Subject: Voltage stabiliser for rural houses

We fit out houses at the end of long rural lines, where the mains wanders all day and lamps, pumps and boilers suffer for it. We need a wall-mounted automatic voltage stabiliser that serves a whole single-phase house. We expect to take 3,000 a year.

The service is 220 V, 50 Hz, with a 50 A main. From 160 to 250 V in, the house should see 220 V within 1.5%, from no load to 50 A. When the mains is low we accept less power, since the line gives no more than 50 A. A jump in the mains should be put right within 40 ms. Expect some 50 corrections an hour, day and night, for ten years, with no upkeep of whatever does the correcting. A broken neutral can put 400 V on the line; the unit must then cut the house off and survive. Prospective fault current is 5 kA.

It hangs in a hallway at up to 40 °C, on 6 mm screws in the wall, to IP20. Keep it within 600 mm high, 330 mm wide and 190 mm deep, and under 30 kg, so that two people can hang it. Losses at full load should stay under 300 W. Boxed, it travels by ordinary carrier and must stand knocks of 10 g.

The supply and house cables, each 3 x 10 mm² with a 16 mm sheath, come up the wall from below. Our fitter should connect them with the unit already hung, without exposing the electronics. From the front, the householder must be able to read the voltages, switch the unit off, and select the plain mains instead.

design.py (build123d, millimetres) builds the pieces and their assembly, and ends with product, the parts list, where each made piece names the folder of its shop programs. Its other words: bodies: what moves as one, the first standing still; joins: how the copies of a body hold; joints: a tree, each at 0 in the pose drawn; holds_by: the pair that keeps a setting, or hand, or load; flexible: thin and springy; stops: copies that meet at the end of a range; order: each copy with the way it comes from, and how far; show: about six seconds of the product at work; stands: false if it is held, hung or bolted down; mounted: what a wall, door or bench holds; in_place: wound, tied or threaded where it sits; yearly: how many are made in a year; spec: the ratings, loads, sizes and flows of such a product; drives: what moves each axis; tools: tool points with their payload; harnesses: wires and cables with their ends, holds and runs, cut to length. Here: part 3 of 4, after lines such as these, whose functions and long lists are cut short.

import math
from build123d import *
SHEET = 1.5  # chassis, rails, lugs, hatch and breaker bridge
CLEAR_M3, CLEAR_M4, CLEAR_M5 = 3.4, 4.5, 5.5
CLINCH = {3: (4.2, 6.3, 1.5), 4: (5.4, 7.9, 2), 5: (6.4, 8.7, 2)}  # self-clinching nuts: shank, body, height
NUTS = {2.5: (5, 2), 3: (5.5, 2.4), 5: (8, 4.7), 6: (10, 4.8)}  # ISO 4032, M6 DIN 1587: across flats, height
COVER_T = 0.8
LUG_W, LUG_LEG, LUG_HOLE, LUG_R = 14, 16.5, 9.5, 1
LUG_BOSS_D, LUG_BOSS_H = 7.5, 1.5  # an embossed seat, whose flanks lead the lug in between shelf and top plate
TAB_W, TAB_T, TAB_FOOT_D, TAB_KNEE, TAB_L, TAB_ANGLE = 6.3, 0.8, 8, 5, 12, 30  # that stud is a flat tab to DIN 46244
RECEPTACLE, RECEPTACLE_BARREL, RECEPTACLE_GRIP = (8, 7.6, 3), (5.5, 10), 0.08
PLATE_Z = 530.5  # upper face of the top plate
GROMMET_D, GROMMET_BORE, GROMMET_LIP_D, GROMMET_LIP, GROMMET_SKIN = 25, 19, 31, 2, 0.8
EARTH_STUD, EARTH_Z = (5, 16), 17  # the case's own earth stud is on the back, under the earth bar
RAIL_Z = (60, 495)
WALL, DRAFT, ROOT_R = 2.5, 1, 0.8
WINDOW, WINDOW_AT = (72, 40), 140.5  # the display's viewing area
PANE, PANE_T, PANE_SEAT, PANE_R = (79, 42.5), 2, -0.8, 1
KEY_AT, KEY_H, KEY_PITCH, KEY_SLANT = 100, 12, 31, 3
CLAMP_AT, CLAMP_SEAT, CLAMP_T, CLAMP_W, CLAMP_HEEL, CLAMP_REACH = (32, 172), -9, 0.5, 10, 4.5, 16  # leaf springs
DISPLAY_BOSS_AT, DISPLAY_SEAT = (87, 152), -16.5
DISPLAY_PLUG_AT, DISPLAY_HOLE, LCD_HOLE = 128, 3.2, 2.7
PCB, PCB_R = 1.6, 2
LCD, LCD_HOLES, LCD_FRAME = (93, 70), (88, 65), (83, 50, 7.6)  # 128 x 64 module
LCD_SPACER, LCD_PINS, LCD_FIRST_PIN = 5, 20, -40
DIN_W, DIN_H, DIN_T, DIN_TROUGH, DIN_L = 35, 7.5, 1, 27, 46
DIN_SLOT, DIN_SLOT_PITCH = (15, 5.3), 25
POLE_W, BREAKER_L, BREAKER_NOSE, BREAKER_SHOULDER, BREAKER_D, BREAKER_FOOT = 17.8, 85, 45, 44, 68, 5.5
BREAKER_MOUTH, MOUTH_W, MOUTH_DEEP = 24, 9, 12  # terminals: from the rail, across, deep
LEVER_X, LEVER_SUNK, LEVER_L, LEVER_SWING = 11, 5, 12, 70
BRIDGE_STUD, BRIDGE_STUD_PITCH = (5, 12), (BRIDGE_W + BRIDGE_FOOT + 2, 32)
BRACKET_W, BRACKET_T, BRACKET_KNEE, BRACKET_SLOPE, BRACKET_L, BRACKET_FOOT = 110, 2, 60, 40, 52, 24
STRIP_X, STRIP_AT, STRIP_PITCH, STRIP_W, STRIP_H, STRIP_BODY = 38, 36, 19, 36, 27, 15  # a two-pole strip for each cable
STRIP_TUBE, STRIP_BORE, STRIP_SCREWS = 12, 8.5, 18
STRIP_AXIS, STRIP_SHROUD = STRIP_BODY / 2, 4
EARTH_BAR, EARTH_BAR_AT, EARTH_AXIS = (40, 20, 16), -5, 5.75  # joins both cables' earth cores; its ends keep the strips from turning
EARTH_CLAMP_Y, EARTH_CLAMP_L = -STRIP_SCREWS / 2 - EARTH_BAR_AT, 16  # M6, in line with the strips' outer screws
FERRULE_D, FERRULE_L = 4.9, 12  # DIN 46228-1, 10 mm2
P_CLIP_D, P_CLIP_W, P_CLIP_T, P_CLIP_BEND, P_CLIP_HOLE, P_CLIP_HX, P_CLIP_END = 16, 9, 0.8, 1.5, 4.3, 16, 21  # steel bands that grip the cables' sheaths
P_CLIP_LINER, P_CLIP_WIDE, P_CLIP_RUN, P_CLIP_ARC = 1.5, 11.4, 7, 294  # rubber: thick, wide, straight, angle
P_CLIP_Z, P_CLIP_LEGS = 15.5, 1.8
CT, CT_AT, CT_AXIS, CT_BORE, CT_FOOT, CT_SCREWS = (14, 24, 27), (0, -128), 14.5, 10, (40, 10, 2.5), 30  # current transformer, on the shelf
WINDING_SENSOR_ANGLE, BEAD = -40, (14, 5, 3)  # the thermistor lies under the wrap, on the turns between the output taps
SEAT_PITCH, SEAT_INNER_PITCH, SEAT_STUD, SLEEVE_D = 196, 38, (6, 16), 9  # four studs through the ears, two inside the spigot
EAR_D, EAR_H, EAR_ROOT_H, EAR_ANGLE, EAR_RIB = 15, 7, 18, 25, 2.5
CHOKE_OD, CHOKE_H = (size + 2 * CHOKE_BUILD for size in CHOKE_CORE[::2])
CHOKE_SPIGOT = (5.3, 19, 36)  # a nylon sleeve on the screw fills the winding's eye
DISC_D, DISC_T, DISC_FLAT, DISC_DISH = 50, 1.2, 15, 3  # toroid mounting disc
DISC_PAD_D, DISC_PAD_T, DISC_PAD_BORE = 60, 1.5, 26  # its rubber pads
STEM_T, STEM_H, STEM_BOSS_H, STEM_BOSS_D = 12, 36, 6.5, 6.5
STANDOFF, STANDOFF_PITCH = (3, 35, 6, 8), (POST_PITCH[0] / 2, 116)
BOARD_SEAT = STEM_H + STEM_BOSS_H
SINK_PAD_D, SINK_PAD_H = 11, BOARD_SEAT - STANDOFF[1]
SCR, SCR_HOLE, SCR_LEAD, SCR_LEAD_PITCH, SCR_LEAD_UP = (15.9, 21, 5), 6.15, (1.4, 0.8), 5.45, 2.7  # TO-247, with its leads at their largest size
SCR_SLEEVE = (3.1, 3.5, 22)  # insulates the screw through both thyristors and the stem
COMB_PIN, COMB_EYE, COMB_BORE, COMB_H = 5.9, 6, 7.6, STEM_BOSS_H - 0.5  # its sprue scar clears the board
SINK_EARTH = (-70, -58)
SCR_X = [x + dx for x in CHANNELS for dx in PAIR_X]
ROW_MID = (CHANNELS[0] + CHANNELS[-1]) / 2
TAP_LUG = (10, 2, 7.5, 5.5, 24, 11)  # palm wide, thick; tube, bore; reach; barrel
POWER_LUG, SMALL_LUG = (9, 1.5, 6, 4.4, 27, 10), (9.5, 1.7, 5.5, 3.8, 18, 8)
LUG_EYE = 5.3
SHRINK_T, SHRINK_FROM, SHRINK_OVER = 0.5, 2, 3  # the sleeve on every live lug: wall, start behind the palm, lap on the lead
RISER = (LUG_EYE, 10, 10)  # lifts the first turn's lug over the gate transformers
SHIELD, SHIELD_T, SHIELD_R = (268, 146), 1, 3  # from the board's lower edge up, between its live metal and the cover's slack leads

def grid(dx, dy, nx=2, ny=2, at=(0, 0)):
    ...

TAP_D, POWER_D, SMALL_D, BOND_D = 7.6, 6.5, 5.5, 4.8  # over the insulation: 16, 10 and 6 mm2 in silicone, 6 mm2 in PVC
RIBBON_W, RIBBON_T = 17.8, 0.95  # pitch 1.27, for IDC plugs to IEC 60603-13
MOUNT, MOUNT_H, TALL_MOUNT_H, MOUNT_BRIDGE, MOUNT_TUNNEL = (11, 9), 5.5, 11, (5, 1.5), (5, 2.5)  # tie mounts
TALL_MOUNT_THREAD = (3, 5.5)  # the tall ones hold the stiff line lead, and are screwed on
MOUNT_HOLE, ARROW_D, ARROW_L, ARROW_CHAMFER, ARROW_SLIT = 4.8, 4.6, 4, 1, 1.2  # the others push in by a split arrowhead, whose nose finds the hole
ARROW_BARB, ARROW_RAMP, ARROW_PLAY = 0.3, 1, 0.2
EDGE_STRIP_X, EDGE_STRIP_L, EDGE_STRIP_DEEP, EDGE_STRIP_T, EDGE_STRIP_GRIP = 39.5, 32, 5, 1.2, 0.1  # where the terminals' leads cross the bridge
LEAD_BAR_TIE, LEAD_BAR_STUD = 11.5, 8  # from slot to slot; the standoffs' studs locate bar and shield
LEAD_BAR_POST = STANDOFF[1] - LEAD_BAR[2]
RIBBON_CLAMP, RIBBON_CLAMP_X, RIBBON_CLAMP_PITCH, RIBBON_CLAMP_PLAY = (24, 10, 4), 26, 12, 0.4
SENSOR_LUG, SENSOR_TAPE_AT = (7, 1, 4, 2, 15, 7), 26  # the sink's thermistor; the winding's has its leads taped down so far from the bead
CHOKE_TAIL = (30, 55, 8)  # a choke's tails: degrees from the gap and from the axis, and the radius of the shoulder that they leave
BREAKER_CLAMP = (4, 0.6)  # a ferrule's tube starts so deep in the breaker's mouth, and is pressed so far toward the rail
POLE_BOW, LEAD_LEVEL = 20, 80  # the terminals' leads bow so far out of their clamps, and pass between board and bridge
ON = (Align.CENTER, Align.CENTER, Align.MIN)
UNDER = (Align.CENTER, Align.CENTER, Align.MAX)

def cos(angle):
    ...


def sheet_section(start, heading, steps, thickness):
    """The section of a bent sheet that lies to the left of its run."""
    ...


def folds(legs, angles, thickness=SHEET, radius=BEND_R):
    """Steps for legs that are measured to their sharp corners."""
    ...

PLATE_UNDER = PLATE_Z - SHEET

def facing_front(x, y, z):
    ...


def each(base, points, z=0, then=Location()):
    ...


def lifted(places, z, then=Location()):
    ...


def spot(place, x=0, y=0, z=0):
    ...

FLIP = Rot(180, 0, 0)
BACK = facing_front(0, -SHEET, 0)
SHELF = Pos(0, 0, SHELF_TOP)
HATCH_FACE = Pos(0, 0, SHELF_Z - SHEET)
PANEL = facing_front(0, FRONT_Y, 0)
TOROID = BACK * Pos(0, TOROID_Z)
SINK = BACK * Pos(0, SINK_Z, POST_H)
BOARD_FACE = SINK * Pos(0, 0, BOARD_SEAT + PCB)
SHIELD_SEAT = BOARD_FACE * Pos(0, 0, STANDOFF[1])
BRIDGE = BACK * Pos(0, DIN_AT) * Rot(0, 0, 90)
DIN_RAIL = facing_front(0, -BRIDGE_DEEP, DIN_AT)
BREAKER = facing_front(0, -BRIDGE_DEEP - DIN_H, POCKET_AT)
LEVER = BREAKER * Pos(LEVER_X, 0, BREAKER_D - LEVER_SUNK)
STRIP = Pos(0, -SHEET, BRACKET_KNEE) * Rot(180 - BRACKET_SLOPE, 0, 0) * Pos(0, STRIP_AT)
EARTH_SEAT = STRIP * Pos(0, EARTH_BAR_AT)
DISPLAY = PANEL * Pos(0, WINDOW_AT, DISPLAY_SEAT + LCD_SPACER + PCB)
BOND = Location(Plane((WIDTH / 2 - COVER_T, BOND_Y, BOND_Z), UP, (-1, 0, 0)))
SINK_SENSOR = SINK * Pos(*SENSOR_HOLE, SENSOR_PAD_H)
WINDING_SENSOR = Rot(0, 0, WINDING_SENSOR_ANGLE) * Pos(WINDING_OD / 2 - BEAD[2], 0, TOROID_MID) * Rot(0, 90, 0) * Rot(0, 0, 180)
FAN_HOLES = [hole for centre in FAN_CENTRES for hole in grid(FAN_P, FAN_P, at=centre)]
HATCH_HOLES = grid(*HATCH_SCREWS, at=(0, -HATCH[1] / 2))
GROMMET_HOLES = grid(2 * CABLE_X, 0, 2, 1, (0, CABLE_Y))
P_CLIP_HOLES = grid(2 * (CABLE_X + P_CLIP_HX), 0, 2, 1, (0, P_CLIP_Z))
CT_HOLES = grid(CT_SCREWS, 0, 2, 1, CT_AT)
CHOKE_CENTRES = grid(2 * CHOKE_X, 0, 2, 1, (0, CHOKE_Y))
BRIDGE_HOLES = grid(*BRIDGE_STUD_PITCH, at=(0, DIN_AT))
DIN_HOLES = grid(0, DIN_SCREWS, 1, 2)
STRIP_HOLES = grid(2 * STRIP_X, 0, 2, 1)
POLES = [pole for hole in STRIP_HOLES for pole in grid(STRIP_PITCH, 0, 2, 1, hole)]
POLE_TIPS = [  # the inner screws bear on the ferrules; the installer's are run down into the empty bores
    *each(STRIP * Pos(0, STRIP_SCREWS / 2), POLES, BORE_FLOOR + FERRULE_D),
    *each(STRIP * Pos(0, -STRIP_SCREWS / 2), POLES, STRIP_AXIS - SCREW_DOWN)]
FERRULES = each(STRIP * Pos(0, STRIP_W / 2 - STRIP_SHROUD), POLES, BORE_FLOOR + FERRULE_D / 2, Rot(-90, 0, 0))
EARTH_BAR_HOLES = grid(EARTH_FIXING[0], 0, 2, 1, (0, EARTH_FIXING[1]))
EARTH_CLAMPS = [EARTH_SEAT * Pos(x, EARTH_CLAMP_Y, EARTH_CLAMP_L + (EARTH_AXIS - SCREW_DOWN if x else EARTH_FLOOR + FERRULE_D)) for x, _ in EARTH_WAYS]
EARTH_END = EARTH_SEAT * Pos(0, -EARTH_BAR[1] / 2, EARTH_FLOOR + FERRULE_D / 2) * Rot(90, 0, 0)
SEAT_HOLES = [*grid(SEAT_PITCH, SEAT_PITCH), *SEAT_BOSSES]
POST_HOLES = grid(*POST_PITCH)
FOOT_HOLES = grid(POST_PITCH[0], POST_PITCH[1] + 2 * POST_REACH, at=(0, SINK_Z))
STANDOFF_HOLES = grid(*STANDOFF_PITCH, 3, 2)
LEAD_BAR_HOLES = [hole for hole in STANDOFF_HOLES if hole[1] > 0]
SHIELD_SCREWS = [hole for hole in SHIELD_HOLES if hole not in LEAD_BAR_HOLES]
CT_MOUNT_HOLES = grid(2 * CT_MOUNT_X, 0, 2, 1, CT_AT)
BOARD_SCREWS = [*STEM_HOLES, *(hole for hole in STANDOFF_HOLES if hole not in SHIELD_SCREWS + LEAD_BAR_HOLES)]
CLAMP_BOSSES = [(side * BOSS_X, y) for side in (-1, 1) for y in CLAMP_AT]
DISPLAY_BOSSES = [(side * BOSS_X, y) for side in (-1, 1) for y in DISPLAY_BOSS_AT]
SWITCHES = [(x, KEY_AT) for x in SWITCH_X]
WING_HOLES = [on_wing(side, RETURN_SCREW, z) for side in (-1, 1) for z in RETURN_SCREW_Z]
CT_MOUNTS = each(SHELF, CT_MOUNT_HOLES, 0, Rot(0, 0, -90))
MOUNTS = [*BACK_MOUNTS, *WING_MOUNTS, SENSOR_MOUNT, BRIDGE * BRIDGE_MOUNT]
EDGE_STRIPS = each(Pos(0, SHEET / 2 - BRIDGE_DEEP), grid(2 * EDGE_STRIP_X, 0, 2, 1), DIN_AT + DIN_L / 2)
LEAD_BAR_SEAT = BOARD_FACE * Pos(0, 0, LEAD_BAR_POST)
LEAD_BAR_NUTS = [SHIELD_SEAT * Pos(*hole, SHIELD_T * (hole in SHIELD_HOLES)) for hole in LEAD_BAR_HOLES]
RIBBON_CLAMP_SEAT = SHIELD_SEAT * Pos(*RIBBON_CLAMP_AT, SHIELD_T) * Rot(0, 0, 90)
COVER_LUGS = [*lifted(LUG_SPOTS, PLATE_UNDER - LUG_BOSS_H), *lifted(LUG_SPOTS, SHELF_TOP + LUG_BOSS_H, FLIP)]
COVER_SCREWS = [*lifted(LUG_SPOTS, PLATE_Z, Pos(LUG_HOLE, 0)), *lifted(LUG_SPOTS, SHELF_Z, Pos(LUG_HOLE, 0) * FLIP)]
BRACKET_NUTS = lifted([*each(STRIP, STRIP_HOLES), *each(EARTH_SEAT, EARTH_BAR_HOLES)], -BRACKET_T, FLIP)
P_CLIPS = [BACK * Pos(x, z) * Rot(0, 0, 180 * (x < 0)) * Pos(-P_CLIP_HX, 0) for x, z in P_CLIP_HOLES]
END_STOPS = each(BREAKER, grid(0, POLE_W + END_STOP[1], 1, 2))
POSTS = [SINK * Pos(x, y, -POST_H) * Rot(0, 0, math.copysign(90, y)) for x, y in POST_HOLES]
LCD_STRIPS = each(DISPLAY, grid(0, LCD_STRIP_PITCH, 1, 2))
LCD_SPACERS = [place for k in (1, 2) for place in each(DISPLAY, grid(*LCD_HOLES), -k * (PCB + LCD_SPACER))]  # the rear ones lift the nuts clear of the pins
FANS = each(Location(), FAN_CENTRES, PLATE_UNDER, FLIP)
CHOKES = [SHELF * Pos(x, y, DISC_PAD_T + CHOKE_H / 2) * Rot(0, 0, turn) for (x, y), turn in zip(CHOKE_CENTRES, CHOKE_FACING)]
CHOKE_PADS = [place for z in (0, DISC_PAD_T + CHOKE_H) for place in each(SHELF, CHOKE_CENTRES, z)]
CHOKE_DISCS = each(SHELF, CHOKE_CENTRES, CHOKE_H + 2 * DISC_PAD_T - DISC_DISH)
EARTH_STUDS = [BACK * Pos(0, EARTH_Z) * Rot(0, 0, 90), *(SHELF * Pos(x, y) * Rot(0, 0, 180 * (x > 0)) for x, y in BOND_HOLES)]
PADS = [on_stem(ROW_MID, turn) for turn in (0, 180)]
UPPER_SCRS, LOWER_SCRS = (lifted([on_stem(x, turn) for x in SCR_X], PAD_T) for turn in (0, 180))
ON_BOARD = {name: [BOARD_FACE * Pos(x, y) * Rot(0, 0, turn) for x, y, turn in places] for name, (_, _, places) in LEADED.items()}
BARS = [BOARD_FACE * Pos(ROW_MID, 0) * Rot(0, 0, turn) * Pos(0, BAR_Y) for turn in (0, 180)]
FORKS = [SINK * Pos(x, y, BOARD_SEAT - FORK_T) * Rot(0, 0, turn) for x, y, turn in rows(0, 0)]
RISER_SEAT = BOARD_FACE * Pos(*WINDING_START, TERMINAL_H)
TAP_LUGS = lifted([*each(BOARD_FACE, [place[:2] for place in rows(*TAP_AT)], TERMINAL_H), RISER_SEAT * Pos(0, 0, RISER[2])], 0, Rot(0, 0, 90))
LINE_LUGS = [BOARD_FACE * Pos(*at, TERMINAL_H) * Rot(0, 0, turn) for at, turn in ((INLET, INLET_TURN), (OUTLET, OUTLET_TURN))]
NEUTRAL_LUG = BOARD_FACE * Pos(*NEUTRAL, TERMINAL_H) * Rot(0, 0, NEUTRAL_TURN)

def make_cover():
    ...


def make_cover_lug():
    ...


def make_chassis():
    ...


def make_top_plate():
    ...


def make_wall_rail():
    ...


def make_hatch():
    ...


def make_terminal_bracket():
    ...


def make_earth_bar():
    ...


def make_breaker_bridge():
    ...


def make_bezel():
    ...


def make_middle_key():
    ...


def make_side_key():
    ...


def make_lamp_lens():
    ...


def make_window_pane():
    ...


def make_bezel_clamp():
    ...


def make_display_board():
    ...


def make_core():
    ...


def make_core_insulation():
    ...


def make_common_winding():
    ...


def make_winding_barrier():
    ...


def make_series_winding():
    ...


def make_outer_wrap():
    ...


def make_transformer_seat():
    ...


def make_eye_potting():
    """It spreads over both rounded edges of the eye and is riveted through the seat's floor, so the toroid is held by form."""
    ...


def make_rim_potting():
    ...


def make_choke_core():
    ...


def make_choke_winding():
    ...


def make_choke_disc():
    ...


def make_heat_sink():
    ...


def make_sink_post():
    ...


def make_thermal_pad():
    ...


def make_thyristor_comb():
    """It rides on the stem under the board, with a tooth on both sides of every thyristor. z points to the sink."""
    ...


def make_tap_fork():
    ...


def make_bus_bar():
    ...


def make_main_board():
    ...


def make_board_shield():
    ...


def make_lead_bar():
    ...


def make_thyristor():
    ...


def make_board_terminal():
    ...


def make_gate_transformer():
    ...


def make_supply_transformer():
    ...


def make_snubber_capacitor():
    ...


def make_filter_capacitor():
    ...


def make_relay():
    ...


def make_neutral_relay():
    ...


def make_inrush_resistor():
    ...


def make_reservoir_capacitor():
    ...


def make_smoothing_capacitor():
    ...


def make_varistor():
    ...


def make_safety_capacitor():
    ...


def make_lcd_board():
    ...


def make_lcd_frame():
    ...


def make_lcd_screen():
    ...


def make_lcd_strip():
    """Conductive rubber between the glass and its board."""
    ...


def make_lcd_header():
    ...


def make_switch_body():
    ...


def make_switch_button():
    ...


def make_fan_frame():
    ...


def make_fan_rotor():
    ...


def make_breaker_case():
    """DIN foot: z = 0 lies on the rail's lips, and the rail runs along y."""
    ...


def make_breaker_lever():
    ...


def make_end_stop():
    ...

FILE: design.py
def make_current_transformer():
    with BuildPart() as body:
        Box(*CT, align=ON)
        fillet(body.edges().filter_by(Axis.X).group_by(Axis.Z)[-1], CT[1] / 2 - 1)
        Box(*CT_FOOT, align=ON)
        with GridLocations(CT_SCREWS, 0, 2, 1):
            Hole(CLEAR_M3 / 2)
        with Locations((0, 0, CT_AXIS)):
            Cylinder(CT_BORE / 2, CT[0], rotation=(0, 90, 0), mode=Mode.SUBTRACT)
    return body.part


def make_din_rail():
    lip, web = (DIN_W - DIN_TROUGH) / 2, DIN_H - DIN_T
    with BuildPart() as rail:
        with BuildSketch(Plane.XZ):
            add(sheet_section((-DIN_W / 2, web), 0, folds((lip, web, DIN_TROUGH, web, lip), (-90, 90, 90, -90), DIN_T, 0.8), DIN_T))
        extrude(amount=DIN_L / 2, both=True)
        with BuildSketch():
            with GridLocations(0, DIN_SLOT_PITCH, 1, 2):
                SlotOverall(*DIN_SLOT, rotation=90)
        extrude(amount=DIN_T, mode=Mode.SUBTRACT)
    return rail.part


def make_terminal_housing():
    poles, screws = grid(STRIP_PITCH, 0, 2, 1), grid(STRIP_PITCH, STRIP_SCREWS)
    with BuildPart() as housing:
        Box(STRIP_PITCH, 10, STRIP_BODY, align=ON)
        with Locations(*poles):
            Box(STRIP_PITCH - 3, STRIP_W, STRIP_BODY, align=ON)
        with Locations(*screws):
            Cylinder(12 / 2, STRIP_H, align=ON)
        with Locations(*[(x, y, STRIP_AXIS) for x, y in poles]):
            Cylinder(STRIP_TUBE / 2, STRIP_W, rotation=(90, 0, 0), mode=Mode.SUBTRACT)
        with Locations(*[(x, y, STRIP_AXIS) for x, y in screws]):
            Cylinder(9.5 / 2, STRIP_H, align=ON, mode=Mode.SUBTRACT)
        Hole(CLEAR_M4 / 2)
    return housing.part


def make_terminal_tube():
    with BuildPart() as tube:
        Cylinder(STRIP_TUBE / 2, STRIP_W - 2 * STRIP_SHROUD, rotation=(90, 0, 0))
        Cylinder(STRIP_BORE / 2, STRIP_W, rotation=(90, 0, 0), mode=Mode.SUBTRACT)
        with Locations(*grid(0, STRIP_SCREWS, 1, 2)):
            Cylinder(6 / 2, STRIP_TUBE, align=ON, mode=Mode.SUBTRACT)  # M6
    return tube.part


def make_terminal_screw():
    with BuildPart() as screw:
        Cylinder(6 / 2, 11, align=ON)
        with Locations((0, 0, 11)):
            Cylinder(9 / 2, 3.5, align=ON)
        with Locations((0, 0, 14.5)):
            Box(10, 1.2, 3, mode=Mode.SUBTRACT)
    return screw.part


def make_ferrule():
    """With the strands that fill it."""
    with BuildPart() as ferrule:
        Cylinder(FERRULE_D / 2, FERRULE_L, align=UNDER)
    return ferrule.part


def lug_shank(wide, thick, tube, reach, barrel, grow=0):
    """Neck and barrel, or with a wall added the outside of their sleeve."""
    with BuildPart() as shank:
        with BuildSketch(Plane.YZ.offset(wide / 2 + 1)):
            with Locations((0, thick / 2)):
                RectangleRounded(wide + 2 * grow, thick + 2 * grow, thick / 5 + grow)
        with BuildSketch(Plane.YZ.offset(reach - barrel)):
            with Locations((0, tube / 2)):
                RectangleRounded(tube - 0.4 + 2 * grow, tube - 0.4 + 2 * grow, tube / 2 - 0.4 + grow)
        loft()
        with Locations(Location((reach, 0, tube / 2), (0, -90, 0))):
            Cylinder(tube / 2 + grow, barrel, align=ON)
    return shank.part


def crimp_lug(wide, thick, tube, bore, reach, barrel, eye=LUG_EYE):
    with BuildPart() as lug:
        with BuildSketch():
            Circle(wide / 2)
            Rectangle(wide / 2 + 1, wide, align=(Align.MIN, Align.CENTER))
            Circle(eye / 2, mode=Mode.SUBTRACT)
        extrude(amount=thick)
        add(lug_shank(wide, thick, tube, reach, barrel))
        with Locations(Location((reach, 0, tube / 2), (0, -90, 0))):
            Cylinder(bore / 2, barrel - 1, align=ON, mode=Mode.SUBTRACT)
    return lug.part


def make_lug_sleeve(size, lead):
    wide, thick, tube, _, reach, barrel = size
    with BuildPart() as sleeve:
        add(lug_shank(wide, thick, tube, reach, barrel, SHRINK_T))
        with Locations(Location((reach, 0, tube / 2), (0, 90, 0))):
            Cylinder(tube / 2 + SHRINK_T, SHRINK_T, align=ON)
            Cylinder(lead / 2 + SHRINK_T, SHRINK_OVER, align=ON)
            Cylinder(lead / 2, SHRINK_OVER, align=ON, mode=Mode.SUBTRACT)
        add(lug_shank(wide, thick, tube, reach, barrel), mode=Mode.SUBTRACT)
        split(bisect_by=Plane.YZ.offset(wide / 2 + SHRINK_FROM))
    return sleeve.part


def make_tap_lug():
    return crimp_lug(*TAP_LUG)


def make_power_lug():
    return crimp_lug(*POWER_LUG)


def make_ring_terminal():
    return crimp_lug(*SMALL_LUG)


def make_sink_thermistor():
    return crimp_lug(*SENSOR_LUG, 3.2)


def make_winding_thermistor():
    with BuildPart() as bead:
        Box(*BEAD, align=ON)
        fillet(bead.edges().group_by(Axis.Z)[-1], 1)
    return bead.part


def make_grommet():
    with BuildPart() as grommet:
        with Locations((0, 0, GROMMET_LIP), (0, 0, -SHEET)):
            Cylinder(GROMMET_LIP_D / 2, GROMMET_LIP, align=UNDER)
        fillet(grommet.edges().filter_by(GeomType.CIRCLE), 0.4 * GROMMET_LIP)
        Cylinder(GROMMET_D / 2, SHEET, align=UNDER)
        with Locations((0, 0, GROMMET_LIP - GROMMET_SKIN)):
            Cylinder(GROMMET_BORE / 2, SHEET + 2 * GROMMET_LIP, align=UNDER, mode=Mode.SUBTRACT)  # the installer pierces the skin
        fillet(grommet.edges().group_by(Axis.Z)[0].sort_by(SortBy.RADIUS)[0], 0.2 * GROMMET_LIP)
    return grommet.part


def make_p_clip_band():
    r, b = P_CLIP_D / 2 + P_CLIP_LINER + P_CLIP_T / 2, P_CLIP_BEND + P_CLIP_T / 2  # to the middle of the band: the loop, the upper leg's bend
    zl, zu = r + P_CLIP_T / 2, 1.5 * P_CLIP_T + 0.2
    fall = math.asin((zl - zu - b) / (r + b))
    xb = (r + b) * math.cos(fall)
    deg = math.degrees(fall)
    with BuildPart() as band:
        with BuildLine(Plane.XZ) as path:
            Line((P_CLIP_END, P_CLIP_T / 2), (0, P_CLIP_T / 2))
            CenterArc((0, zl), r, -90, -270 - deg)
            CenterArc((xb, zu + b), b, 180 - deg, 90 + deg)
            Line((xb, zu), (P_CLIP_END, zu))
        with BuildSketch(Plane(origin=(P_CLIP_END, 0, P_CLIP_T / 2), x_dir=(0, 1, 0), z_dir=(-1, 0, 0))):
            Rectangle(P_CLIP_W, P_CLIP_T)
        sweep(path=path.line)
        with Locations((P_CLIP_HX, 0)):
            Cylinder(P_CLIP_HOLE / 2, 10, mode=Mode.SUBTRACT)
        fillet(band.edges().filter_by(Axis.Z).group_by(Axis.X)[-1], 0.4 * P_CLIP_W)  # the legs' rounded ends
    return band.part


def make_p_clip_liner():
    r = P_CLIP_D / 2 + P_CLIP_LINER  # the band's inside
    zl = r + P_CLIP_T
    with BuildPart() as liner:
        with BuildSketch(Plane.YZ) as channel:  # a channel that grips the band's edges
            with Locations((0, (P_CLIP_T + P_CLIP_LINER - 0.8) / 2)):
                Rectangle(P_CLIP_WIDE, P_CLIP_T + P_CLIP_LINER + 0.8)
            with Locations((0, P_CLIP_T / 2)):
                Rectangle(P_CLIP_W + 0.1, P_CLIP_T + 0.1, mode=Mode.SUBTRACT)
            with Locations((0, -0.5)):
                Rectangle(P_CLIP_W - 4, 1.2, mode=Mode.SUBTRACT)
        extrude(amount=P_CLIP_RUN)
        revolve(channel.sketch, axis=Axis((0, 0, zl), (0, 1, 0)), revolution_arc=P_CLIP_ARC)
        split(bisect_by=Plane.XY)  # the screw presses the lips flat on the face below
    return liner.part


def make_cover_earth_stud():
    with BuildPart() as tab:
        with BuildSketch(Plane.XZ):
            add(sheet_section((0, 0), 0, folds((TAB_KNEE, TAB_L), (TAB_ANGLE,), TAB_T, TAB_T), TAB_T))
        extrude(amount=TAB_W / 2, both=True)
        Cylinder(TAB_FOOT_D / 2, TAB_T, align=ON)
    return tab.part


def make_earth_receptacle():
    """x = 0 lies at the tip of the tab."""
    d, long = RECEPTACLE_BARREL
    with BuildPart() as receptacle:
        with Locations((-RECEPTACLE[0] / 2, 0)):
            Box(*RECEPTACLE)
            fillet(receptacle.edges().filter_by(Axis.X), 1)
            Box(RECEPTACLE[0], TAB_W, TAB_T - RECEPTACLE_GRIP, mode=Mode.SUBTRACT)
        with Locations(Plane.YZ):
            Cylinder(d / 2, long, align=ON)
    return receptacle.part


def arrowhead(panel):
    """It snaps through a hole in a panel so thick, whose face is z = 0."""
    with BuildPart() as arrow:
        Cylinder(ARROW_D / 2, panel + ARROW_L, align=UNDER)
        chamfer(arrow.edges().sort_by(Axis.Z)[0], ARROW_CHAMFER)
        with Locations((0, 0, -panel - ARROW_PLAY)):
            Cone(ARROW_D / 2, MOUNT_HOLE / 2 + ARROW_BARB, ARROW_RAMP, align=UNDER)
        Box(2 * MOUNT_HOLE, ARROW_SLIT, panel + 2 * ARROW_L, align=UNDER, mode=Mode.SUBTRACT)
    return arrow.part


def tie_saddle(high):
    """The lead lies along y on the bridge, and the tie passes under it."""
    wide, thick = MOUNT_BRIDGE
    with BuildPart() as mount:
        Box(*MOUNT, thick, align=ON)
        fillet(mount.edges().filter_by(Axis.Z), 2)
        Box(wide, MOUNT[1], high, align=ON)
        fillet(mount.edges().group_by(Axis.Z)[-1], 0.6)
        with Locations((0, 0, high - thick)):
            Box(wide, *MOUNT_TUNNEL, align=UNDER, mode=Mode.SUBTRACT)
    return mount.part


def make_tie_mount():
    with BuildPart() as mount:
        add(tie_saddle(MOUNT_H))
        add(arrowhead(SHEET))
    return mount.part


def make_tall_tie_mount():
    d, tapped = TALL_MOUNT_THREAD
    with BuildPart() as mount:
        add(tie_saddle(TALL_MOUNT_H))
        with Locations(FLIP):
            Hole(d / 2, tapped)
    return mount.part


def make_ribbon_clamp():
    """The ribbon runs along y. The hinged lid is drawn latched, in one with the base"""
    with BuildPart() as clamp:
        Box(*RIBBON_CLAMP, align=ON)
        fillet(clamp.edges().group_by(Axis.Z)[-1], 1)
        with Locations((0, 0, RIBBON_CLAMP[2] / 2)):
            Box(RIBBON_W + 2 * RIBBON_CLAMP_PLAY, RIBBON_CLAMP[1], RIBBON_T, mode=Mode.SUBTRACT)
        with GridLocations(RIBBON_CLAMP_PITCH, 0, 2, 1):
            add(arrowhead(SHIELD_T))
    return clamp.part


def make_edge_strip():
    """z = 0 lies on the sheet's edge."""
    with BuildPart() as strip:
        with Locations((0, 0, EDGE_STRIP_T)):
            Box(EDGE_STRIP_L, SHEET + 2 * EDGE_STRIP_T, EDGE_STRIP_DEEP + EDGE_STRIP_T, align=UNDER)
        fillet(strip.edges().filter_by(Axis.X).group_by(Axis.Z)[-1], SHEET)
        Box(EDGE_STRIP_L, SHEET - EDGE_STRIP_GRIP, EDGE_STRIP_DEEP, align=UNDER, mode=Mode.SUBTRACT)
    return strip.part


# Standard fasteners
PAN_HEADS = {2.5: (5, 2.1), 2.9: (5.5, 2.4), 3: (5.6, 2.4), 4: (8, 3.1), 4.2: (8, 3.5), 4.8: (8.5, 1.3), 5: (9.5, 3.7), 6: (12, 4.6)}  # ISO 7045 and tapping screws
BUTTON_HEADS = {3: (5.7, 1.65, 2)}  # ISO 7380
SOCKET_HEADS = {4: (7, 3)}  # ISO 4762
CONICAL = {3: (3.2, 7, 0.6), 5: (5.3, 11, 1.2)}  # DIN 6796 spring washers, as pressed flat: bore, outside, thick
SERRATED = (5.3, 10, 0.6)  # DIN 6798 A, M5, as pressed flat; its teeth are not drawn
WASHER_M4, WASHER_M6 = 0.8, 1.6


def make_pan_screw(d, length, pointed=False):
    head, high = PAN_HEADS[d]
    with BuildPart() as screw:
        Cylinder(head / 2, high, align=ON)
        fillet(screw.edges().sort_by(Axis.Z)[-1], high / 2)
        with Locations((0, 0, high)):
            Box(0.9 * d, 0.2 * d, high, mode=Mode.SUBTRACT)
            Box(0.2 * d, 0.9 * d, high, mode=Mode.SUBTRACT)
        tip = 0.8 * d if pointed else 0.12 * d
        Cylinder(d / 2, length - tip, align=UNDER)
        with Locations((0, 0, -length)):
            Cone(0.1 * d if pointed else d / 2 - tip, d / 2, tip, align=ON)
    return screw.part


def make_button_screw(d, length):
    head, high, socket = BUTTON_HEADS[d]
    with BuildPart() as screw:
        with BuildSketch(Plane.XZ):
            with BuildLine():
                rim, crown = (head / 2, 0.15 * high), (0.62 * socket, high)
                Polyline(crown, (0, high), (0, -length), (0.38 * d, -length), (d / 2, 0.12 * d - length), (d / 2, 0), (head / 2, 0), rim)
                RadiusArc(crown, rim, 0.6 * head)
            make_face()
        revolve(axis=Axis.Z)
        with BuildSketch(Plane.XY.offset(high)):
            RegularPolygon(socket / 2, 6, major_radius=False)
        extrude(amount=-0.6 * high, mode=Mode.SUBTRACT)
    return screw.part


def make_socket_screw(d, length):
    head, socket = SOCKET_HEADS[d]
    with BuildPart() as screw:
        Cylinder(head / 2, d, align=ON)
        Cylinder(d / 2, length, align=UNDER)
        ends = screw.edges().filter_by(GeomType.CIRCLE).sort_by(Axis.Z)
        chamfer([ends[0], ends[-1]], 0.1 * d)
        with BuildSketch(Plane.XY.offset(d)):
            RegularPolygon(socket / 2, 6, major_radius=False)
        extrude(amount=-0.55 * d, mode=Mode.SUBTRACT)
    return screw.part


def make_nut(d):
    flats, high = NUTS[d]
    with BuildPart() as nut:
        with BuildSketch():
            RegularPolygon(flats / 2, 6, major_radius=False)
            Circle(d / 2, mode=Mode.SUBTRACT)
        extrude(amount=high)
    return nut.part


def make_lock_nut():
    with BuildPart() as nut:
        Cylinder(7.5 / 2, 6.2, align=ON)
        fillet(nut.edges().sort_by(Axis.Z)[-1], 0.6)
        add(make_nut(5))
        Hole(5 / 2)
    return nut.part


def make_dome_nut():
    with BuildPart() as nut:
        Cylinder(9.5 / 2, 12, align=ON)
        fillet(nut.edges().sort_by(Axis.Z)[-1], 4.5)
        add(make_nut(6))
        Cylinder(6 / 2, 7.2, align=ON, mode=Mode.SUBTRACT)
    return nut.part


def make_sleeve(bore, outside, high):
    with BuildPart() as sleeve:
        Cylinder(outside / 2, high, align=ON)
        Hole(bore / 2)
    return sleeve.part


def make_clinch_nut(d):
    shank, body, high = CLINCH[d]
    with BuildPart() as nut:
        Cylinder(body / 2, high, align=ON)
        Cylinder(shank / 2, 0.9, align=UNDER)
        Hole(d / 2)
    return nut.part


def make_stud(d, length):
    with BuildPart() as stud:
        Cylinder(d / 2, length, align=ON)
        chamfer(stud.edges().sort_by(Axis.Z)[-1], 0.6)
    return stud.part


def make_standoff(d, length, stud, tapped):
    with BuildPart() as standoff:
        with BuildSketch():
            RegularPolygon(NUTS[d][0] / 2, 6, major_radius=False)
        extrude(amount=length)
        Cylinder(d / 2, stud, align=UNDER)
        with Locations((0, 0, length)):
            Hole(d / 2, tapped)
    return standoff.part


def make_lead_bar_standoff():
    d, _, stud, _ = STANDOFF
    with BuildPart() as standoff:
        with BuildSketch():
            RegularPolygon(NUTS[d][0] / 2, 6, major_radius=False)
        extrude(amount=LEAD_BAR_POST)
        Cylinder(d / 2, stud, align=UNDER)
        with Locations((0, 0, LEAD_BAR_POST)):
            add(make_stud(d, LEAD_BAR_STUD))
    return standoff.part


EARTH_BASES = lifted(EARTH_STUDS, SERRATED[2])  # a first nut bites the washer into the bare sheet; the lug lies between two nuts
EARTH_LUG, *BOND_LUGS = lifted(EARTH_BASES, NUTS[5][1])
SINK_LUG = SINK * Pos(*SINK_EARTH, SINK_PAD_H) * Rot(0, 0, -90)
TAB_TIP = BOND * Pos(TAB_KNEE, 0) * Rot(0, -TAB_ANGLE, 0) * Pos(TAB_L, 0, TAB_T / 2)
EARTH_TOPS = [*lifted([EARTH_LUG], POWER_LUG[1]), *lifted(BOND_LUGS, SMALL_LUG[1])]
*TAP_TOPS, RISER_TOP = lifted(TAP_LUGS, TAP_LUG[1])
LUG_TOPS = [*TAP_TOPS, *lifted(LINE_LUGS, POWER_LUG[1]), *lifted([NEUTRAL_LUG, SINK_LUG], SMALL_LUG[1])]
KEY_ROW = [PANEL * Pos(0, KEY_AT) * Rot(0, 0, turn) for turn in (180, 0)]


def copies(piece, places):
    return [place * piece for place in places]


if __name__ == "__main__":
    case_screw, m3_screw = make_pan_screw(3, 6), make_pan_screw(3, 8)
    assembly = Compound(children=[
        Location() * make_chassis(),  # Chassis-1
        Pos(0, 0, PLATE_UNDER) * make_top_plate(),  # Top plate-1
        *copies(make_wall_rail(), [facing_front(0, 0, z) * Rot(0, 180, 0) for z in RAIL_Z]),  # Wall rail
        *copies(make_clinch_nut(3), each(SHELF, HATCH_HOLES)),  # Hatch clinch nut
        *copies(make_clinch_nut(3), WING_HOLES),  # Wing clinch nut
        *copies(make_clinch_nut(4), each(BACK, FOOT_HOLES, -SHEET, FLIP)),  # Post clinch nut
        *copies(make_clinch_nut(4), each(BACK, P_CLIP_HOLES, -SHEET, FLIP)),  # P-clip clinch nut
        *copies(make_stud(*BRIDGE_STUD), each(BACK, BRIDGE_HOLES, -SHEET)),  # Bridge stud
        *copies(make_stud(*SEAT_STUD), each(TOROID, SEAT_HOLES, -SHEET)),  # Seat stud
        *copies(make_stud(*EARTH_STUD), lifted(EARTH_STUDS, -SHEET)),  # Earth stud
        HATCH_FACE * make_hatch(),  # Hatch-1
        *copies(make_grommet(), each(HATCH_FACE, GROMMET_HOLES, 0, FLIP)),  # Grommet
        *copies(make_p_clip_band(), P_CLIPS),  # P-clip band
        *copies(make_p_clip_liner(), P_CLIPS),  # P-clip liner
        *copies(make_sleeve(P_CLIP_HOLE, 9, WASHER_M4), each(BACK, P_CLIP_HOLES, P_CLIP_LEGS)),  # P-clip washer
        *copies(make_socket_screw(4, 8), each(BACK, P_CLIP_HOLES, P_CLIP_LEGS + WASHER_M4)),  # P-clip screw
        *copies(case_screw, each(HATCH_FACE, HATCH_HOLES, 0, FLIP)),  # Hatch screw
        *copies(make_tie_mount(), MOUNTS),  # Tie mount
        *copies(make_tall_tie_mount(), CT_MOUNTS),  # Tall tie mount
        *copies(case_screw, each(SHELF, CT_MOUNT_HOLES, -SHEET, FLIP)),  # Mount screw

        Location() * make_cover(),  # Cover-1
        *copies(make_cover_lug(), COVER_LUGS),  # Cover lug
        *copies(make_clinch_nut(3), lifted(COVER_LUGS, LUG_BOSS_H - SHEET, Pos(LUG_HOLE, 0) * FLIP)),  # Lug clinch nut
        BOND * make_cover_earth_stud(),  # Cover earth stud-1
        *copies(case_screw, COVER_SCREWS),  # Cover screw
        *copies(make_button_screw(3, 6), lifted(WING_HOLES, -SHEET - COVER_T, FLIP)),  # Return screw

        PANEL * make_bezel(),  # Bezel-1
        PANEL * Pos(0, WINDOW_AT, PANE_SEAT) * make_window_pane(),  # Window pane-1
        *copies(make_lamp_lens(), KEY_ROW),  # Lamp lens
        *copies(make_side_key(), KEY_ROW),  # Side key
        KEY_ROW[1] * make_middle_key(),  # Middle key-1
        *copies(make_bezel_clamp(), [PANEL * Pos(x, y, CLAMP_SEAT) * Rot(0, 0, 180 * (x < 0)) for x, y in CLAMP_BOSSES]),  # Bezel clamp
        *copies(make_pan_screw(2.9, 8, True), each(PANEL, CLAMP_BOSSES, CLAMP_SEAT - CLAMP_T, FLIP)),  # Bezel screw
        PANEL * Pos(0, 0, DISPLAY_SEAT - PCB) * make_display_board(),  # Display board-1
        *copies(make_pan_screw(2.9, 9.5, True), each(PANEL, DISPLAY_BOSSES, DISPLAY_SEAT - PCB, FLIP)),  # Display screw
        *copies(make_switch_body(), each(PANEL, SWITCHES, DISPLAY_SEAT)),  # Switch body
        *copies(make_switch_button(), each(PANEL, SWITCHES, DISPLAY_SEAT)),  # Switch button
        DISPLAY * make_lcd_board(),  # LCD board-1
        DISPLAY * make_lcd_frame(),  # LCD frame-1
        DISPLAY * make_lcd_screen(),  # LCD screen-1
        *copies(make_lcd_strip(), LCD_STRIPS),  # LCD strip
        DISPLAY * Pos(0, 0, -PCB - LCD_SPACER) * make_lcd_header(),  # LCD header-1
        *copies(make_sleeve(LCD_HOLE, 5, LCD_SPACER), LCD_SPACERS),  # LCD spacer
        *copies(make_pan_screw(2.5, 16), each(DISPLAY, grid(*LCD_HOLES))),  # LCD screw
        *copies(make_nut(2.5), each(DISPLAY, grid(*LCD_HOLES), -2 * (PCB + LCD_SPACER), FLIP)),  # LCD nut

        *copies(make_fan_frame(), FANS),  # Fan frame

        *copies(make_fan_rotor(), FANS),  # Fan rotor
        *copies(make_pan_screw(4.8, 12, True), each(Location(), FAN_HOLES, PLATE_Z)),  # Fan screw

        TOROID * make_core(),  # Core-1
        TOROID * make_core_insulation(),  # Core insulation-1
        TOROID * make_common_winding(),  # Common winding-1
        TOROID * make_winding_barrier(),  # Winding barrier-1
        TOROID * make_series_winding(),  # Series winding-1
        TOROID * make_outer_wrap(),  # Outer wrap-1
        TOROID * make_transformer_seat(),  # Transformer seat-1
        TOROID * make_eye_potting(),  # Eye potting-1
        TOROID * make_rim_potting(),  # Rim potting-1
        TOROID * WINDING_SENSOR * make_winding_thermistor(),  # Winding thermistor-1
        *copies(make_sleeve(7, SLEEVE_D, EAR_H), each(TOROID, SEAT_HOLES)),  # Seat sleeve
        *copies(make_sleeve(6.4, 12, WASHER_M6), each(TOROID, SEAT_HOLES, EAR_H)),  # Seat washer
        *copies(make_dome_nut(), each(TOROID, SEAT_HOLES, EAR_H + WASHER_M6)),  # Seat nut

        SINK * make_heat_sink(),  # Heat sink-1
        *copies(make_sink_post(), POSTS),  # Sink post
        *copies(make_pan_screw(4.2, 19, True), each(SINK, POST_HOLES, SINK_PAD_H)),  # Sink screw
        *copies(make_pan_screw(4, 8), each(BACK, FOOT_HOLES, WALL)),  # Post screw
        *copies(make_thermal_pad(), PADS),  # Thermal pad
        SINK * Pos(ROW_MID, 0, STEM_H + COMB_H) * FLIP * make_thyristor_comb(),  # Thyristor comb-1
        *copies(make_thyristor(), [*UPPER_SCRS, *LOWER_SCRS]),  # Thyristor
        *copies(make_sleeve(*SCR_SLEEVE), lifted(LOWER_SCRS, SCR[2], FLIP)),  # Thyristor sleeve
        *copies(make_sleeve(*CONICAL[3]), lifted([*UPPER_SCRS, *LOWER_SCRS], SCR[2])),  # Thyristor washer
        *copies(make_pan_screw(3, 30), lifted(UPPER_SCRS, SCR[2] + CONICAL[3][2])),  # Thyristor screw
        *copies(make_nut(3), lifted(LOWER_SCRS, SCR[2] + CONICAL[3][2])),  # Thyristor nut
        SINK_SENSOR * make_sink_thermistor(),  # Sink thermistor-1
        SINK_SENSOR * Pos(0, 0, 1) * m3_screw,  # Thermistor screw-1
        *copies(make_standoff(*STANDOFF), each(SINK, STANDOFF_HOLES, SINK_PAD_H)),  # Board standoff
        SINK * Pos(0, 0, BOARD_SEAT) * make_main_board(),  # Main board-1
        *copies(m3_screw, each(BOARD_FACE, BOARD_SCREWS)),  # Board screw
        *copies(make_standoff(*STANDOFF), each(BOARD_FACE, SHIELD_SCREWS)),  # Shield standoff
        *copies(make_lead_bar_standoff(), each(BOARD_FACE, LEAD_BAR_HOLES)),  # Lead bar standoff
        LEAD_BAR_SEAT * make_lead_bar(),  # Lead bar-1
        *copies(make_nut(3), LEAD_BAR_NUTS),  # Lead bar nut
        SHIELD_SEAT * make_board_shield(),  # Board shield-1
        *copies(case_screw, each(SHIELD_SEAT, SHIELD_SCREWS, SHIELD_T)),  # Shield screw
        RIBBON_CLAMP_SEAT * make_ribbon_clamp(),  # Ribbon clamp-1
        *copies(make_bus_bar(), BARS),  # Bus bar
        *copies(make_tap_fork(), FORKS),  # Tap fork
        *copies(make_board_terminal(), ON_BOARD["terminal"]),  # Board terminal
        *copies(make_gate_transformer(), ON_BOARD["gate transformer"]),  # Gate transformer
        *copies(make_snubber_capacitor(), ON_BOARD["snubber"]),  # Snubber capacitor
        *copies(make_relay(), ON_BOARD["relay"]),  # Relay
        *copies(make_neutral_relay(), ON_BOARD["neutral relay"]),  # Neutral relay
        *copies(make_inrush_resistor(), ON_BOARD["inrush resistor"]),  # Inrush resistor
        *copies(make_varistor(), ON_BOARD["varistor"]),  # Varistor
        *copies(make_supply_transformer(), ON_BOARD["supply transformer"]),  # Supply transformer
        *copies(make_reservoir_capacitor(), ON_BOARD["reservoir"]),  # Reservoir capacitor
        *copies(make_safety_capacitor(), ON_BOARD["safety capacitor"]),  # Safety capacitor
        *copies(make_smoothing_capacitor(), ON_BOARD["smoothing"]),  # Smoothing capacitor
        *copies(make_filter_capacitor(), ON_BOARD["input capacitor"]),  # Input capacitor
        *copies(make_filter_capacitor(), ON_BOARD["filter capacitor"]),  # Filter capacitor

        Location() * make_terminal_bracket(),  # Terminal bracket-1
        *copies(make_clinch_nut(4), BRACKET_NUTS),  # Bracket clinch nut
        BRIDGE * make_breaker_bridge(),  # Breaker bridge-1
        *copies(make_edge_strip(), EDGE_STRIPS),  # Edge strip
        *copies(make_sleeve(*CONICAL[5]), each(BACK, BRIDGE_HOLES, SHEET)),  # Bridge washer
        *copies(make_nut(5), each(BACK, BRIDGE_HOLES, SHEET + CONICAL[5][2])),  # Bridge nut
        *copies(make_clinch_nut(5), each(DIN_RAIL, DIN_HOLES, -SHEET, FLIP)),  # Rail clinch nut
        DIN_RAIL * make_din_rail(),  # DIN rail-1
        *copies(make_pan_screw(5, 6), each(DIN_RAIL, DIN_HOLES, DIN_T)),  # Rail screw
        *copies(make_end_stop(), END_STOPS),  # End stop
        BREAKER * make_breaker_case(),  # Breaker case-1
        LEVER * Rot(0, LEVER_SWING / 2, 0) * make_breaker_lever(),  # Breaker lever-1
        *copies(make_terminal_housing(), each(STRIP, STRIP_HOLES)),  # Terminal housing
        *copies(make_terminal_tube(), each(STRIP, POLES, STRIP_AXIS)),  # Terminal tube
        *copies(make_terminal_screw(), POLE_TIPS),  # Terminal screw
        *copies(make_ferrule(), FERRULES),  # Ferrule
        *copies(make_pan_screw(4, 20), each(STRIP, STRIP_HOLES, STRIP_BODY)),  # Strip screw
        EARTH_SEAT * make_earth_bar(),  # Earth terminal bar-1
        *copies(make_pan_screw(4, 20), each(EARTH_SEAT, EARTH_BAR_HOLES, EARTH_BAR[2])),  # Earth bar screw
        *copies(make_pan_screw(6, EARTH_CLAMP_L), EARTH_CLAMPS),  # Earth terminal screw
        EARTH_END * make_ferrule(),  # Earth ferrule-1
        SHELF * Pos(CT_AT) * make_current_transformer(),  # Current transformer-1
        *copies(m3_screw, each(SHELF, CT_HOLES, -SHEET, FLIP)),  # Sensor screw
        *copies(make_nut(3), each(SHELF, CT_HOLES, CT_FOOT[2])),  # Sensor nut

        *copies(make_choke_core(), CHOKES),  # Choke core
        *copies(make_choke_winding(), CHOKES),  # Choke winding
        *copies(make_sleeve(DISC_PAD_BORE, DISC_PAD_D, DISC_PAD_T), CHOKE_PADS),  # Choke pad
        *copies(make_sleeve(*CHOKE_SPIGOT), each(SHELF, CHOKE_CENTRES)),  # Choke spigot
        *copies(make_choke_disc(), CHOKE_DISCS),  # Choke disc
        *copies(make_pan_screw(5, 50), each(SHELF, CHOKE_CENTRES, -SHEET, FLIP)),  # Choke screw
        *copies(make_lock_nut(), lifted(CHOKE_DISCS, DISC_T)),  # Choke nut

        *copies(make_tap_lug(), TAP_LUGS),  # Tap lug
        *copies(make_power_lug(), LINE_LUGS),  # Power lug
        NEUTRAL_LUG * make_ring_terminal(),  # Neutral ring terminal-1
        *copies(make_lug_sleeve(TAP_LUG, TAP_D), TAP_LUGS),  # Tap sleeve
        *copies(make_lug_sleeve(POWER_LUG, POWER_D), LINE_LUGS),  # Power sleeve
        NEUTRAL_LUG * make_lug_sleeve(SMALL_LUG, SMALL_D),  # Neutral sleeve-1
        RISER_SEAT * make_sleeve(*RISER),  # Terminal spacer-1
        *copies(make_sleeve(*CONICAL[5]), [RISER_TOP, *LUG_TOPS]),  # Lug washer
        *copies(make_pan_screw(5, 10), lifted(LUG_TOPS, CONICAL[5][2])),  # Lug screw
        RISER_TOP * Pos(0, 0, CONICAL[5][2]) * make_pan_screw(5, 20),  # Long lug screw-1
        *copies(make_sleeve(*SERRATED), EARTH_STUDS),  # Earth washer
        *copies(make_nut(5), EARTH_BASES),  # Earth base nut
        EARTH_LUG * make_power_lug(),  # Earth lug-1
        *copies(make_ring_terminal(), [*BOND_LUGS, SINK_LUG]),  # Earth ring terminal
        TAB_TIP * make_earth_receptacle(),  # Earth receptacle-1
        *copies(make_sleeve(*CONICAL[5]), EARTH_TOPS),  # Earth spring washer
        *copies(make_nut(5), lifted(EARTH_TOPS, CONICAL[5][2])),  # Earth nut
    ])


def made(folder, material, finish):
    return {"folder": folder, "material": material, "finish": finish}


def bought(name, material, finish, grams, *threads):
    return {"bought": name, "material": material, "finish": finish, "grams": grams, **({"threads": list(threads)} if threads else {})}


def thread(male, d, pitch, start, end, y=0):
    return {"male": male, "d": d, "pitch": pitch, "from": [0, y, start], "to": [0, y, end]}


def standoff(material, finish, grams):
    d, length, stud, tapped = STANDOFF
    return bought(f"{material} hexagon standoff M{d} x {length}, stud {stud}, tapped {tapped} deep", material, finish, grams,
                  thread(True, d, 0.5, 0, -stud), thread(False, d, 0.5, length, length - tapped))


COUNTS = {
    "Wall rail": RAIL_Z, "Wing clinch nut": WING_HOLES, "Return screw": WING_HOLES, "Grommet": GROMMET_HOLES,
    "Hatch clinch nut": HATCH_HOLES, "Hatch screw": HATCH_HOLES, "Cover lug": COVER_LUGS, "Lug clinch nut": COVER_LUGS, "Cover screw": COVER_LUGS,
    "Lamp lens": KEY_ROW, "Bezel clamp": CLAMP_BOSSES, "Bezel screw": CLAMP_BOSSES, "Display screw": DISPLAY_BOSSES,
    "LCD strip": LCD_STRIPS, "LCD spacer": LCD_SPACERS, "Switch body": SWITCHES, "Switch button": SWITCHES, "Fan frame": FANS, "Fan rotor": FANS, "Fan screw": FAN_HOLES,
    "Thermal pad": PADS, "Bus bar": BARS, "Tap fork": FORKS, "Board standoff": STANDOFF_HOLES, "Board screw": BOARD_SCREWS,
    "Shield standoff": SHIELD_SCREWS, "Shield screw": SHIELD_SCREWS, "Lead bar standoff": LEAD_BAR_HOLES, "Lead bar nut": LEAD_BAR_HOLES,
    "Tie mount": MOUNTS, "Tall tie mount": CT_MOUNTS, "Mount screw": CT_MOUNTS, "Edge strip": EDGE_STRIPS,
    "Bracket clinch nut": BRACKET_NUTS, "Rail clinch nut": DIN_HOLES, "Rail screw": DIN_HOLES, "End stop": END_STOPS, "Strip screw": STRIP_HOLES,
    "Terminal housing": STRIP_HOLES, "Terminal tube": POLES, "Terminal screw": POLE_TIPS, "Ferrule": FERRULES,
    "Earth bar screw": EARTH_BAR_HOLES, "Earth terminal screw": EARTH_CLAMPS,
    "Tap lug": TAP_LUGS, "Tap sleeve": TAP_LUGS, "Power lug": LINE_LUGS, "Power sleeve": LINE_LUGS, "Lug washer": [RISER_TOP, *LUG_TOPS], "Lug screw": LUG_TOPS,
    "Sensor screw": CT_HOLES, "Sensor nut": CT_HOLES, "Choke pad": CHOKE_PADS,
    **dict.fromkeys(("LCD screw", "LCD nut"), grid(*LCD_HOLES)),
    **dict.fromkeys(("Seat stud", "Seat sleeve", "Seat washer", "Seat nut"), SEAT_HOLES),
    **dict.fromkeys(("Sink post", "Sink screw", "Post screw", "Post clinch nut"), POSTS),
    **dict.fromkeys(("Thyristor", "Thyristor washer"), SCR_X * 2),
    **dict.fromkeys(("Thyristor sleeve", "Thyristor screw", "Thyristor nut"), SCR_X),
    **dict.fromkeys(("Bridge stud", "Bridge washer", "Bridge nut"), BRIDGE_HOLES),
    **dict.fromkeys(("P-clip clinch nut", "P-clip band", "P-clip liner", "P-clip washer", "P-clip screw"), P_CLIPS),
    **dict.fromkeys(("Earth stud", "Earth washer", "Earth base nut", "Earth spring washer", "Earth nut"), EARTH_STUDS),
    **dict.fromkeys(("Choke core", "Choke winding", "Choke spigot", "Choke disc", "Choke screw", "Choke nut"), CHOKES),
}
SOLDERED = dict(zip(("Board terminal", "Gate transformer", "Snubber capacitor", "Relay", "Neutral relay", "Varistor", "Input capacitor", "Filter capacitor", "Inrush resistor",
                     "Supply transformer", "Reservoir capacitor", "Safety capacitor", "Smoothing capacitor"), ON_BOARD.values()))  # the plugs' headers come with the board


def every(*pieces):
    return [f"{piece}-{k + 1}" for piece in pieces for k in range(len((COUNTS | SOLDERED)[piece]))]


def joined(names, to, how):
    return [[name, to, how] for name in names]


def put(names, way, travel):
    return {"put": [names] if isinstance(names, str) else names, "from": list(way), "travel": travel}


def axis_of(place, sign=1):
    return (spot(place, 0, 0, sign) - place.position).normalized()


def group(name, first, *steps):
    return {"group": name, "steps": [{"put": [first]}, *steps]}


ABOVE, BELOW, FORE, AFT = (0, 0, 1), (0, 0, -1), (0, -1, 0), (0, 1, 0)
BLACK, WHITE, GREY, ENAMEL = "#2a2a2c paint", "#e4e6f0 paint", "#b9c1ca plastic", "#5a2014 plastic"
FAN_UNIT = "axial fan 100 x 100 x 25, 12 V 3 W, 100 m3/h, brushless motor, ball bearings"
BREAKER_UNIT = "circuit breaker 1-pole B50 230 V 50 A 6 kA"
STRIP_UNIT = "terminal strip, 2 poles, 40 mm2, 450 V, 100 A"
P_CLIP_UNIT = "P-clip 16 mm, band 9 wide, rubber-lined steel, M4"
LCD_UNIT = "graphic LCD module 12864, 128 x 64 dots, 93 x 70, 5 V 0.5 W"
TACT_UNIT = "key switch 12 x 12, square head, dome spring 2.6 N, travel 0.3, 12 V 50 mA"
POWER_LUG_UNIT = bought("tinned crimp lug 10 mm2, M5, DIN 46235", "copper", "tin", 3.7)
RING_UNIT = bought("bare ring terminal 6 mm2, M5", "copper", "tin", 2.2)
KEYS = {"left key": "Side key-1", "middle key": "Middle key-1", "right key": "Side key-2"}
ROTORS = ("left fan", "right fan")
POTTING = ("Eye potting-1", "Rim potting-1")
SLEEVED = [*zip(every("Tap lug", "Power lug"), every("Tap sleeve", "Power sleeve")), ("Neutral ring terminal-1", "Neutral sleeve-1")]
EARTH_STACK = [every("Earth washer"), every("Earth base nut"), ["Earth lug-1", "Earth ring terminal-1", "Earth ring terminal-2"],
               every("Earth spring washer"), every("Earth nut")]
STRIPS = [[housing, *(name for k, name in enumerate(every("Terminal tube", "Terminal screw")) if k // 2 % 2 == side)]
          for side, housing in enumerate(every("Terminal housing"))]
BACK_TIES, WING_TIES, (SHELF_TIE, BRIDGE_TIE) = (every("Tie mount")[k:k + 3] for k in (0, 3, 6))


# Wiring. A number in a run is its free length; a dressed run is bent by hand at its points, which give its length.
def end(on, by, place, **more):
    """The lead leaves the place along its z."""
    return {"on": on, "by": by, "at": list(place.position), "out": list(axis_of(place)), **more}


def lug_end(on, lug, place, size, **more):
    return end(on, "ring M5", place * Pos(size[4], 0, size[2] / 2) * Rot(0, 90, 0), drawn=lug, **more)


def board_end(number, lug, place, size, **more):
    """A sleeved lug on one of the main board's screw terminals."""
    return {f"J{number}": lug_end(f"Board terminal-{number}", lug, place, size, after="@" + lug.lower(), **more)}


def header(ref, **more):
    return {ref: {"board": "Main board-1", "ref": ref, **more}}


def pole_end(pole):
    return end(every("Terminal tube")[pole], "ferrule", FERRULES[pole], drawn=every("Ferrule")[pole], after=every("Ferrule")[pole])


def breaker_end(side):
    deep, down = BREAKER_CLAMP
    return end("Breaker case-1", "ferrule", BREAKER * Pos(side * (BREAKER_L / 2 - deep), 0, BREAKER_MOUTH - down) * Rot(0, side * 90, 0))


def choke_tail(k, side):
    """On the winding's shoulder, left or right of the gap."""
    aside, lean, high = CHOKE_TAIL
    return CHOKES[k] * Rot(0, 0, side * aside - 90) * Pos(CHOKE_OD / 2 - high, 0, CHOKE_H / 2 - high) * Rot(0, lean, 0) * Pos(0, 0, high)


def choke_end(k, side):
    return {"choke": end(every("Choke winding")[k], "lead", choke_tail(k, side))}


def hold(place, high, **how):
    """The lead runs along y of the place, with its middle so high over it."""
    return {"at": list(spot(place, z=high)), "along": list(spot(place, y=1) - place.position), **how}


def on_mount(mount, d):
    return hold(MOUNTS[every("Tie mount").index(mount)], MOUNT_H + d / 2, tie=mount)


def on_shield(at, d):
    return hold(SHIELD_SEAT * Pos(at), SHIELD_T + d / 2, tie="Board shield-1", after="Shield screw-1")


def run(*stops, **how):
    return {"via": [list(stop) if isinstance(stop, (tuple, Vector)) else stop for stop in stops], **how}


def dressed(start, *stops, **how):
    return run(start, 0, *stops, dressed=True, **how)


def lead(name, after, wire, ends, *runs, **holds):
    """One wire (net, size and colour, amps) from the first end to the second."""
    net, *kind = wire
    return {"name": name, "after": after, "ends": ends, "holds": holds, "runs": list(runs), "wires": [[net, *(f"{key}.1" for key in ends), *kind]]}


def sensor_pair(name, after, nets, amps, ends, *runs, **holds):
    """A sensor's own two leads, in a silicone-glass sleeve that insulates them a second time from the mains."""
    return {"name": name, "after": after, "ends": ends, "holds": holds, "runs": [one | {"cover": "grey sleeve"} for one in runs],
            "wires": [[net, *(f"{key}.{pin}" for key in ends), f"AWG26 PTFE {colour}", amps] for pin, net, colour in zip((1, 2), nets, ("white", "black"))]}


def from_pole(pole):
    """Out of the inner side of a terminal strip and over the bridge, to where the lead turns level under the board."""
    top = FERRULES[pole] * Pos(0, 0, POLE_BOW)
    return spot(top, z=-POLE_BOW / 2), spot(top, y=-POLE_BOW / 2), spot(top, y=(LEAD_LEVEL - top.position.Z) / cos(BRACKET_SLOPE))
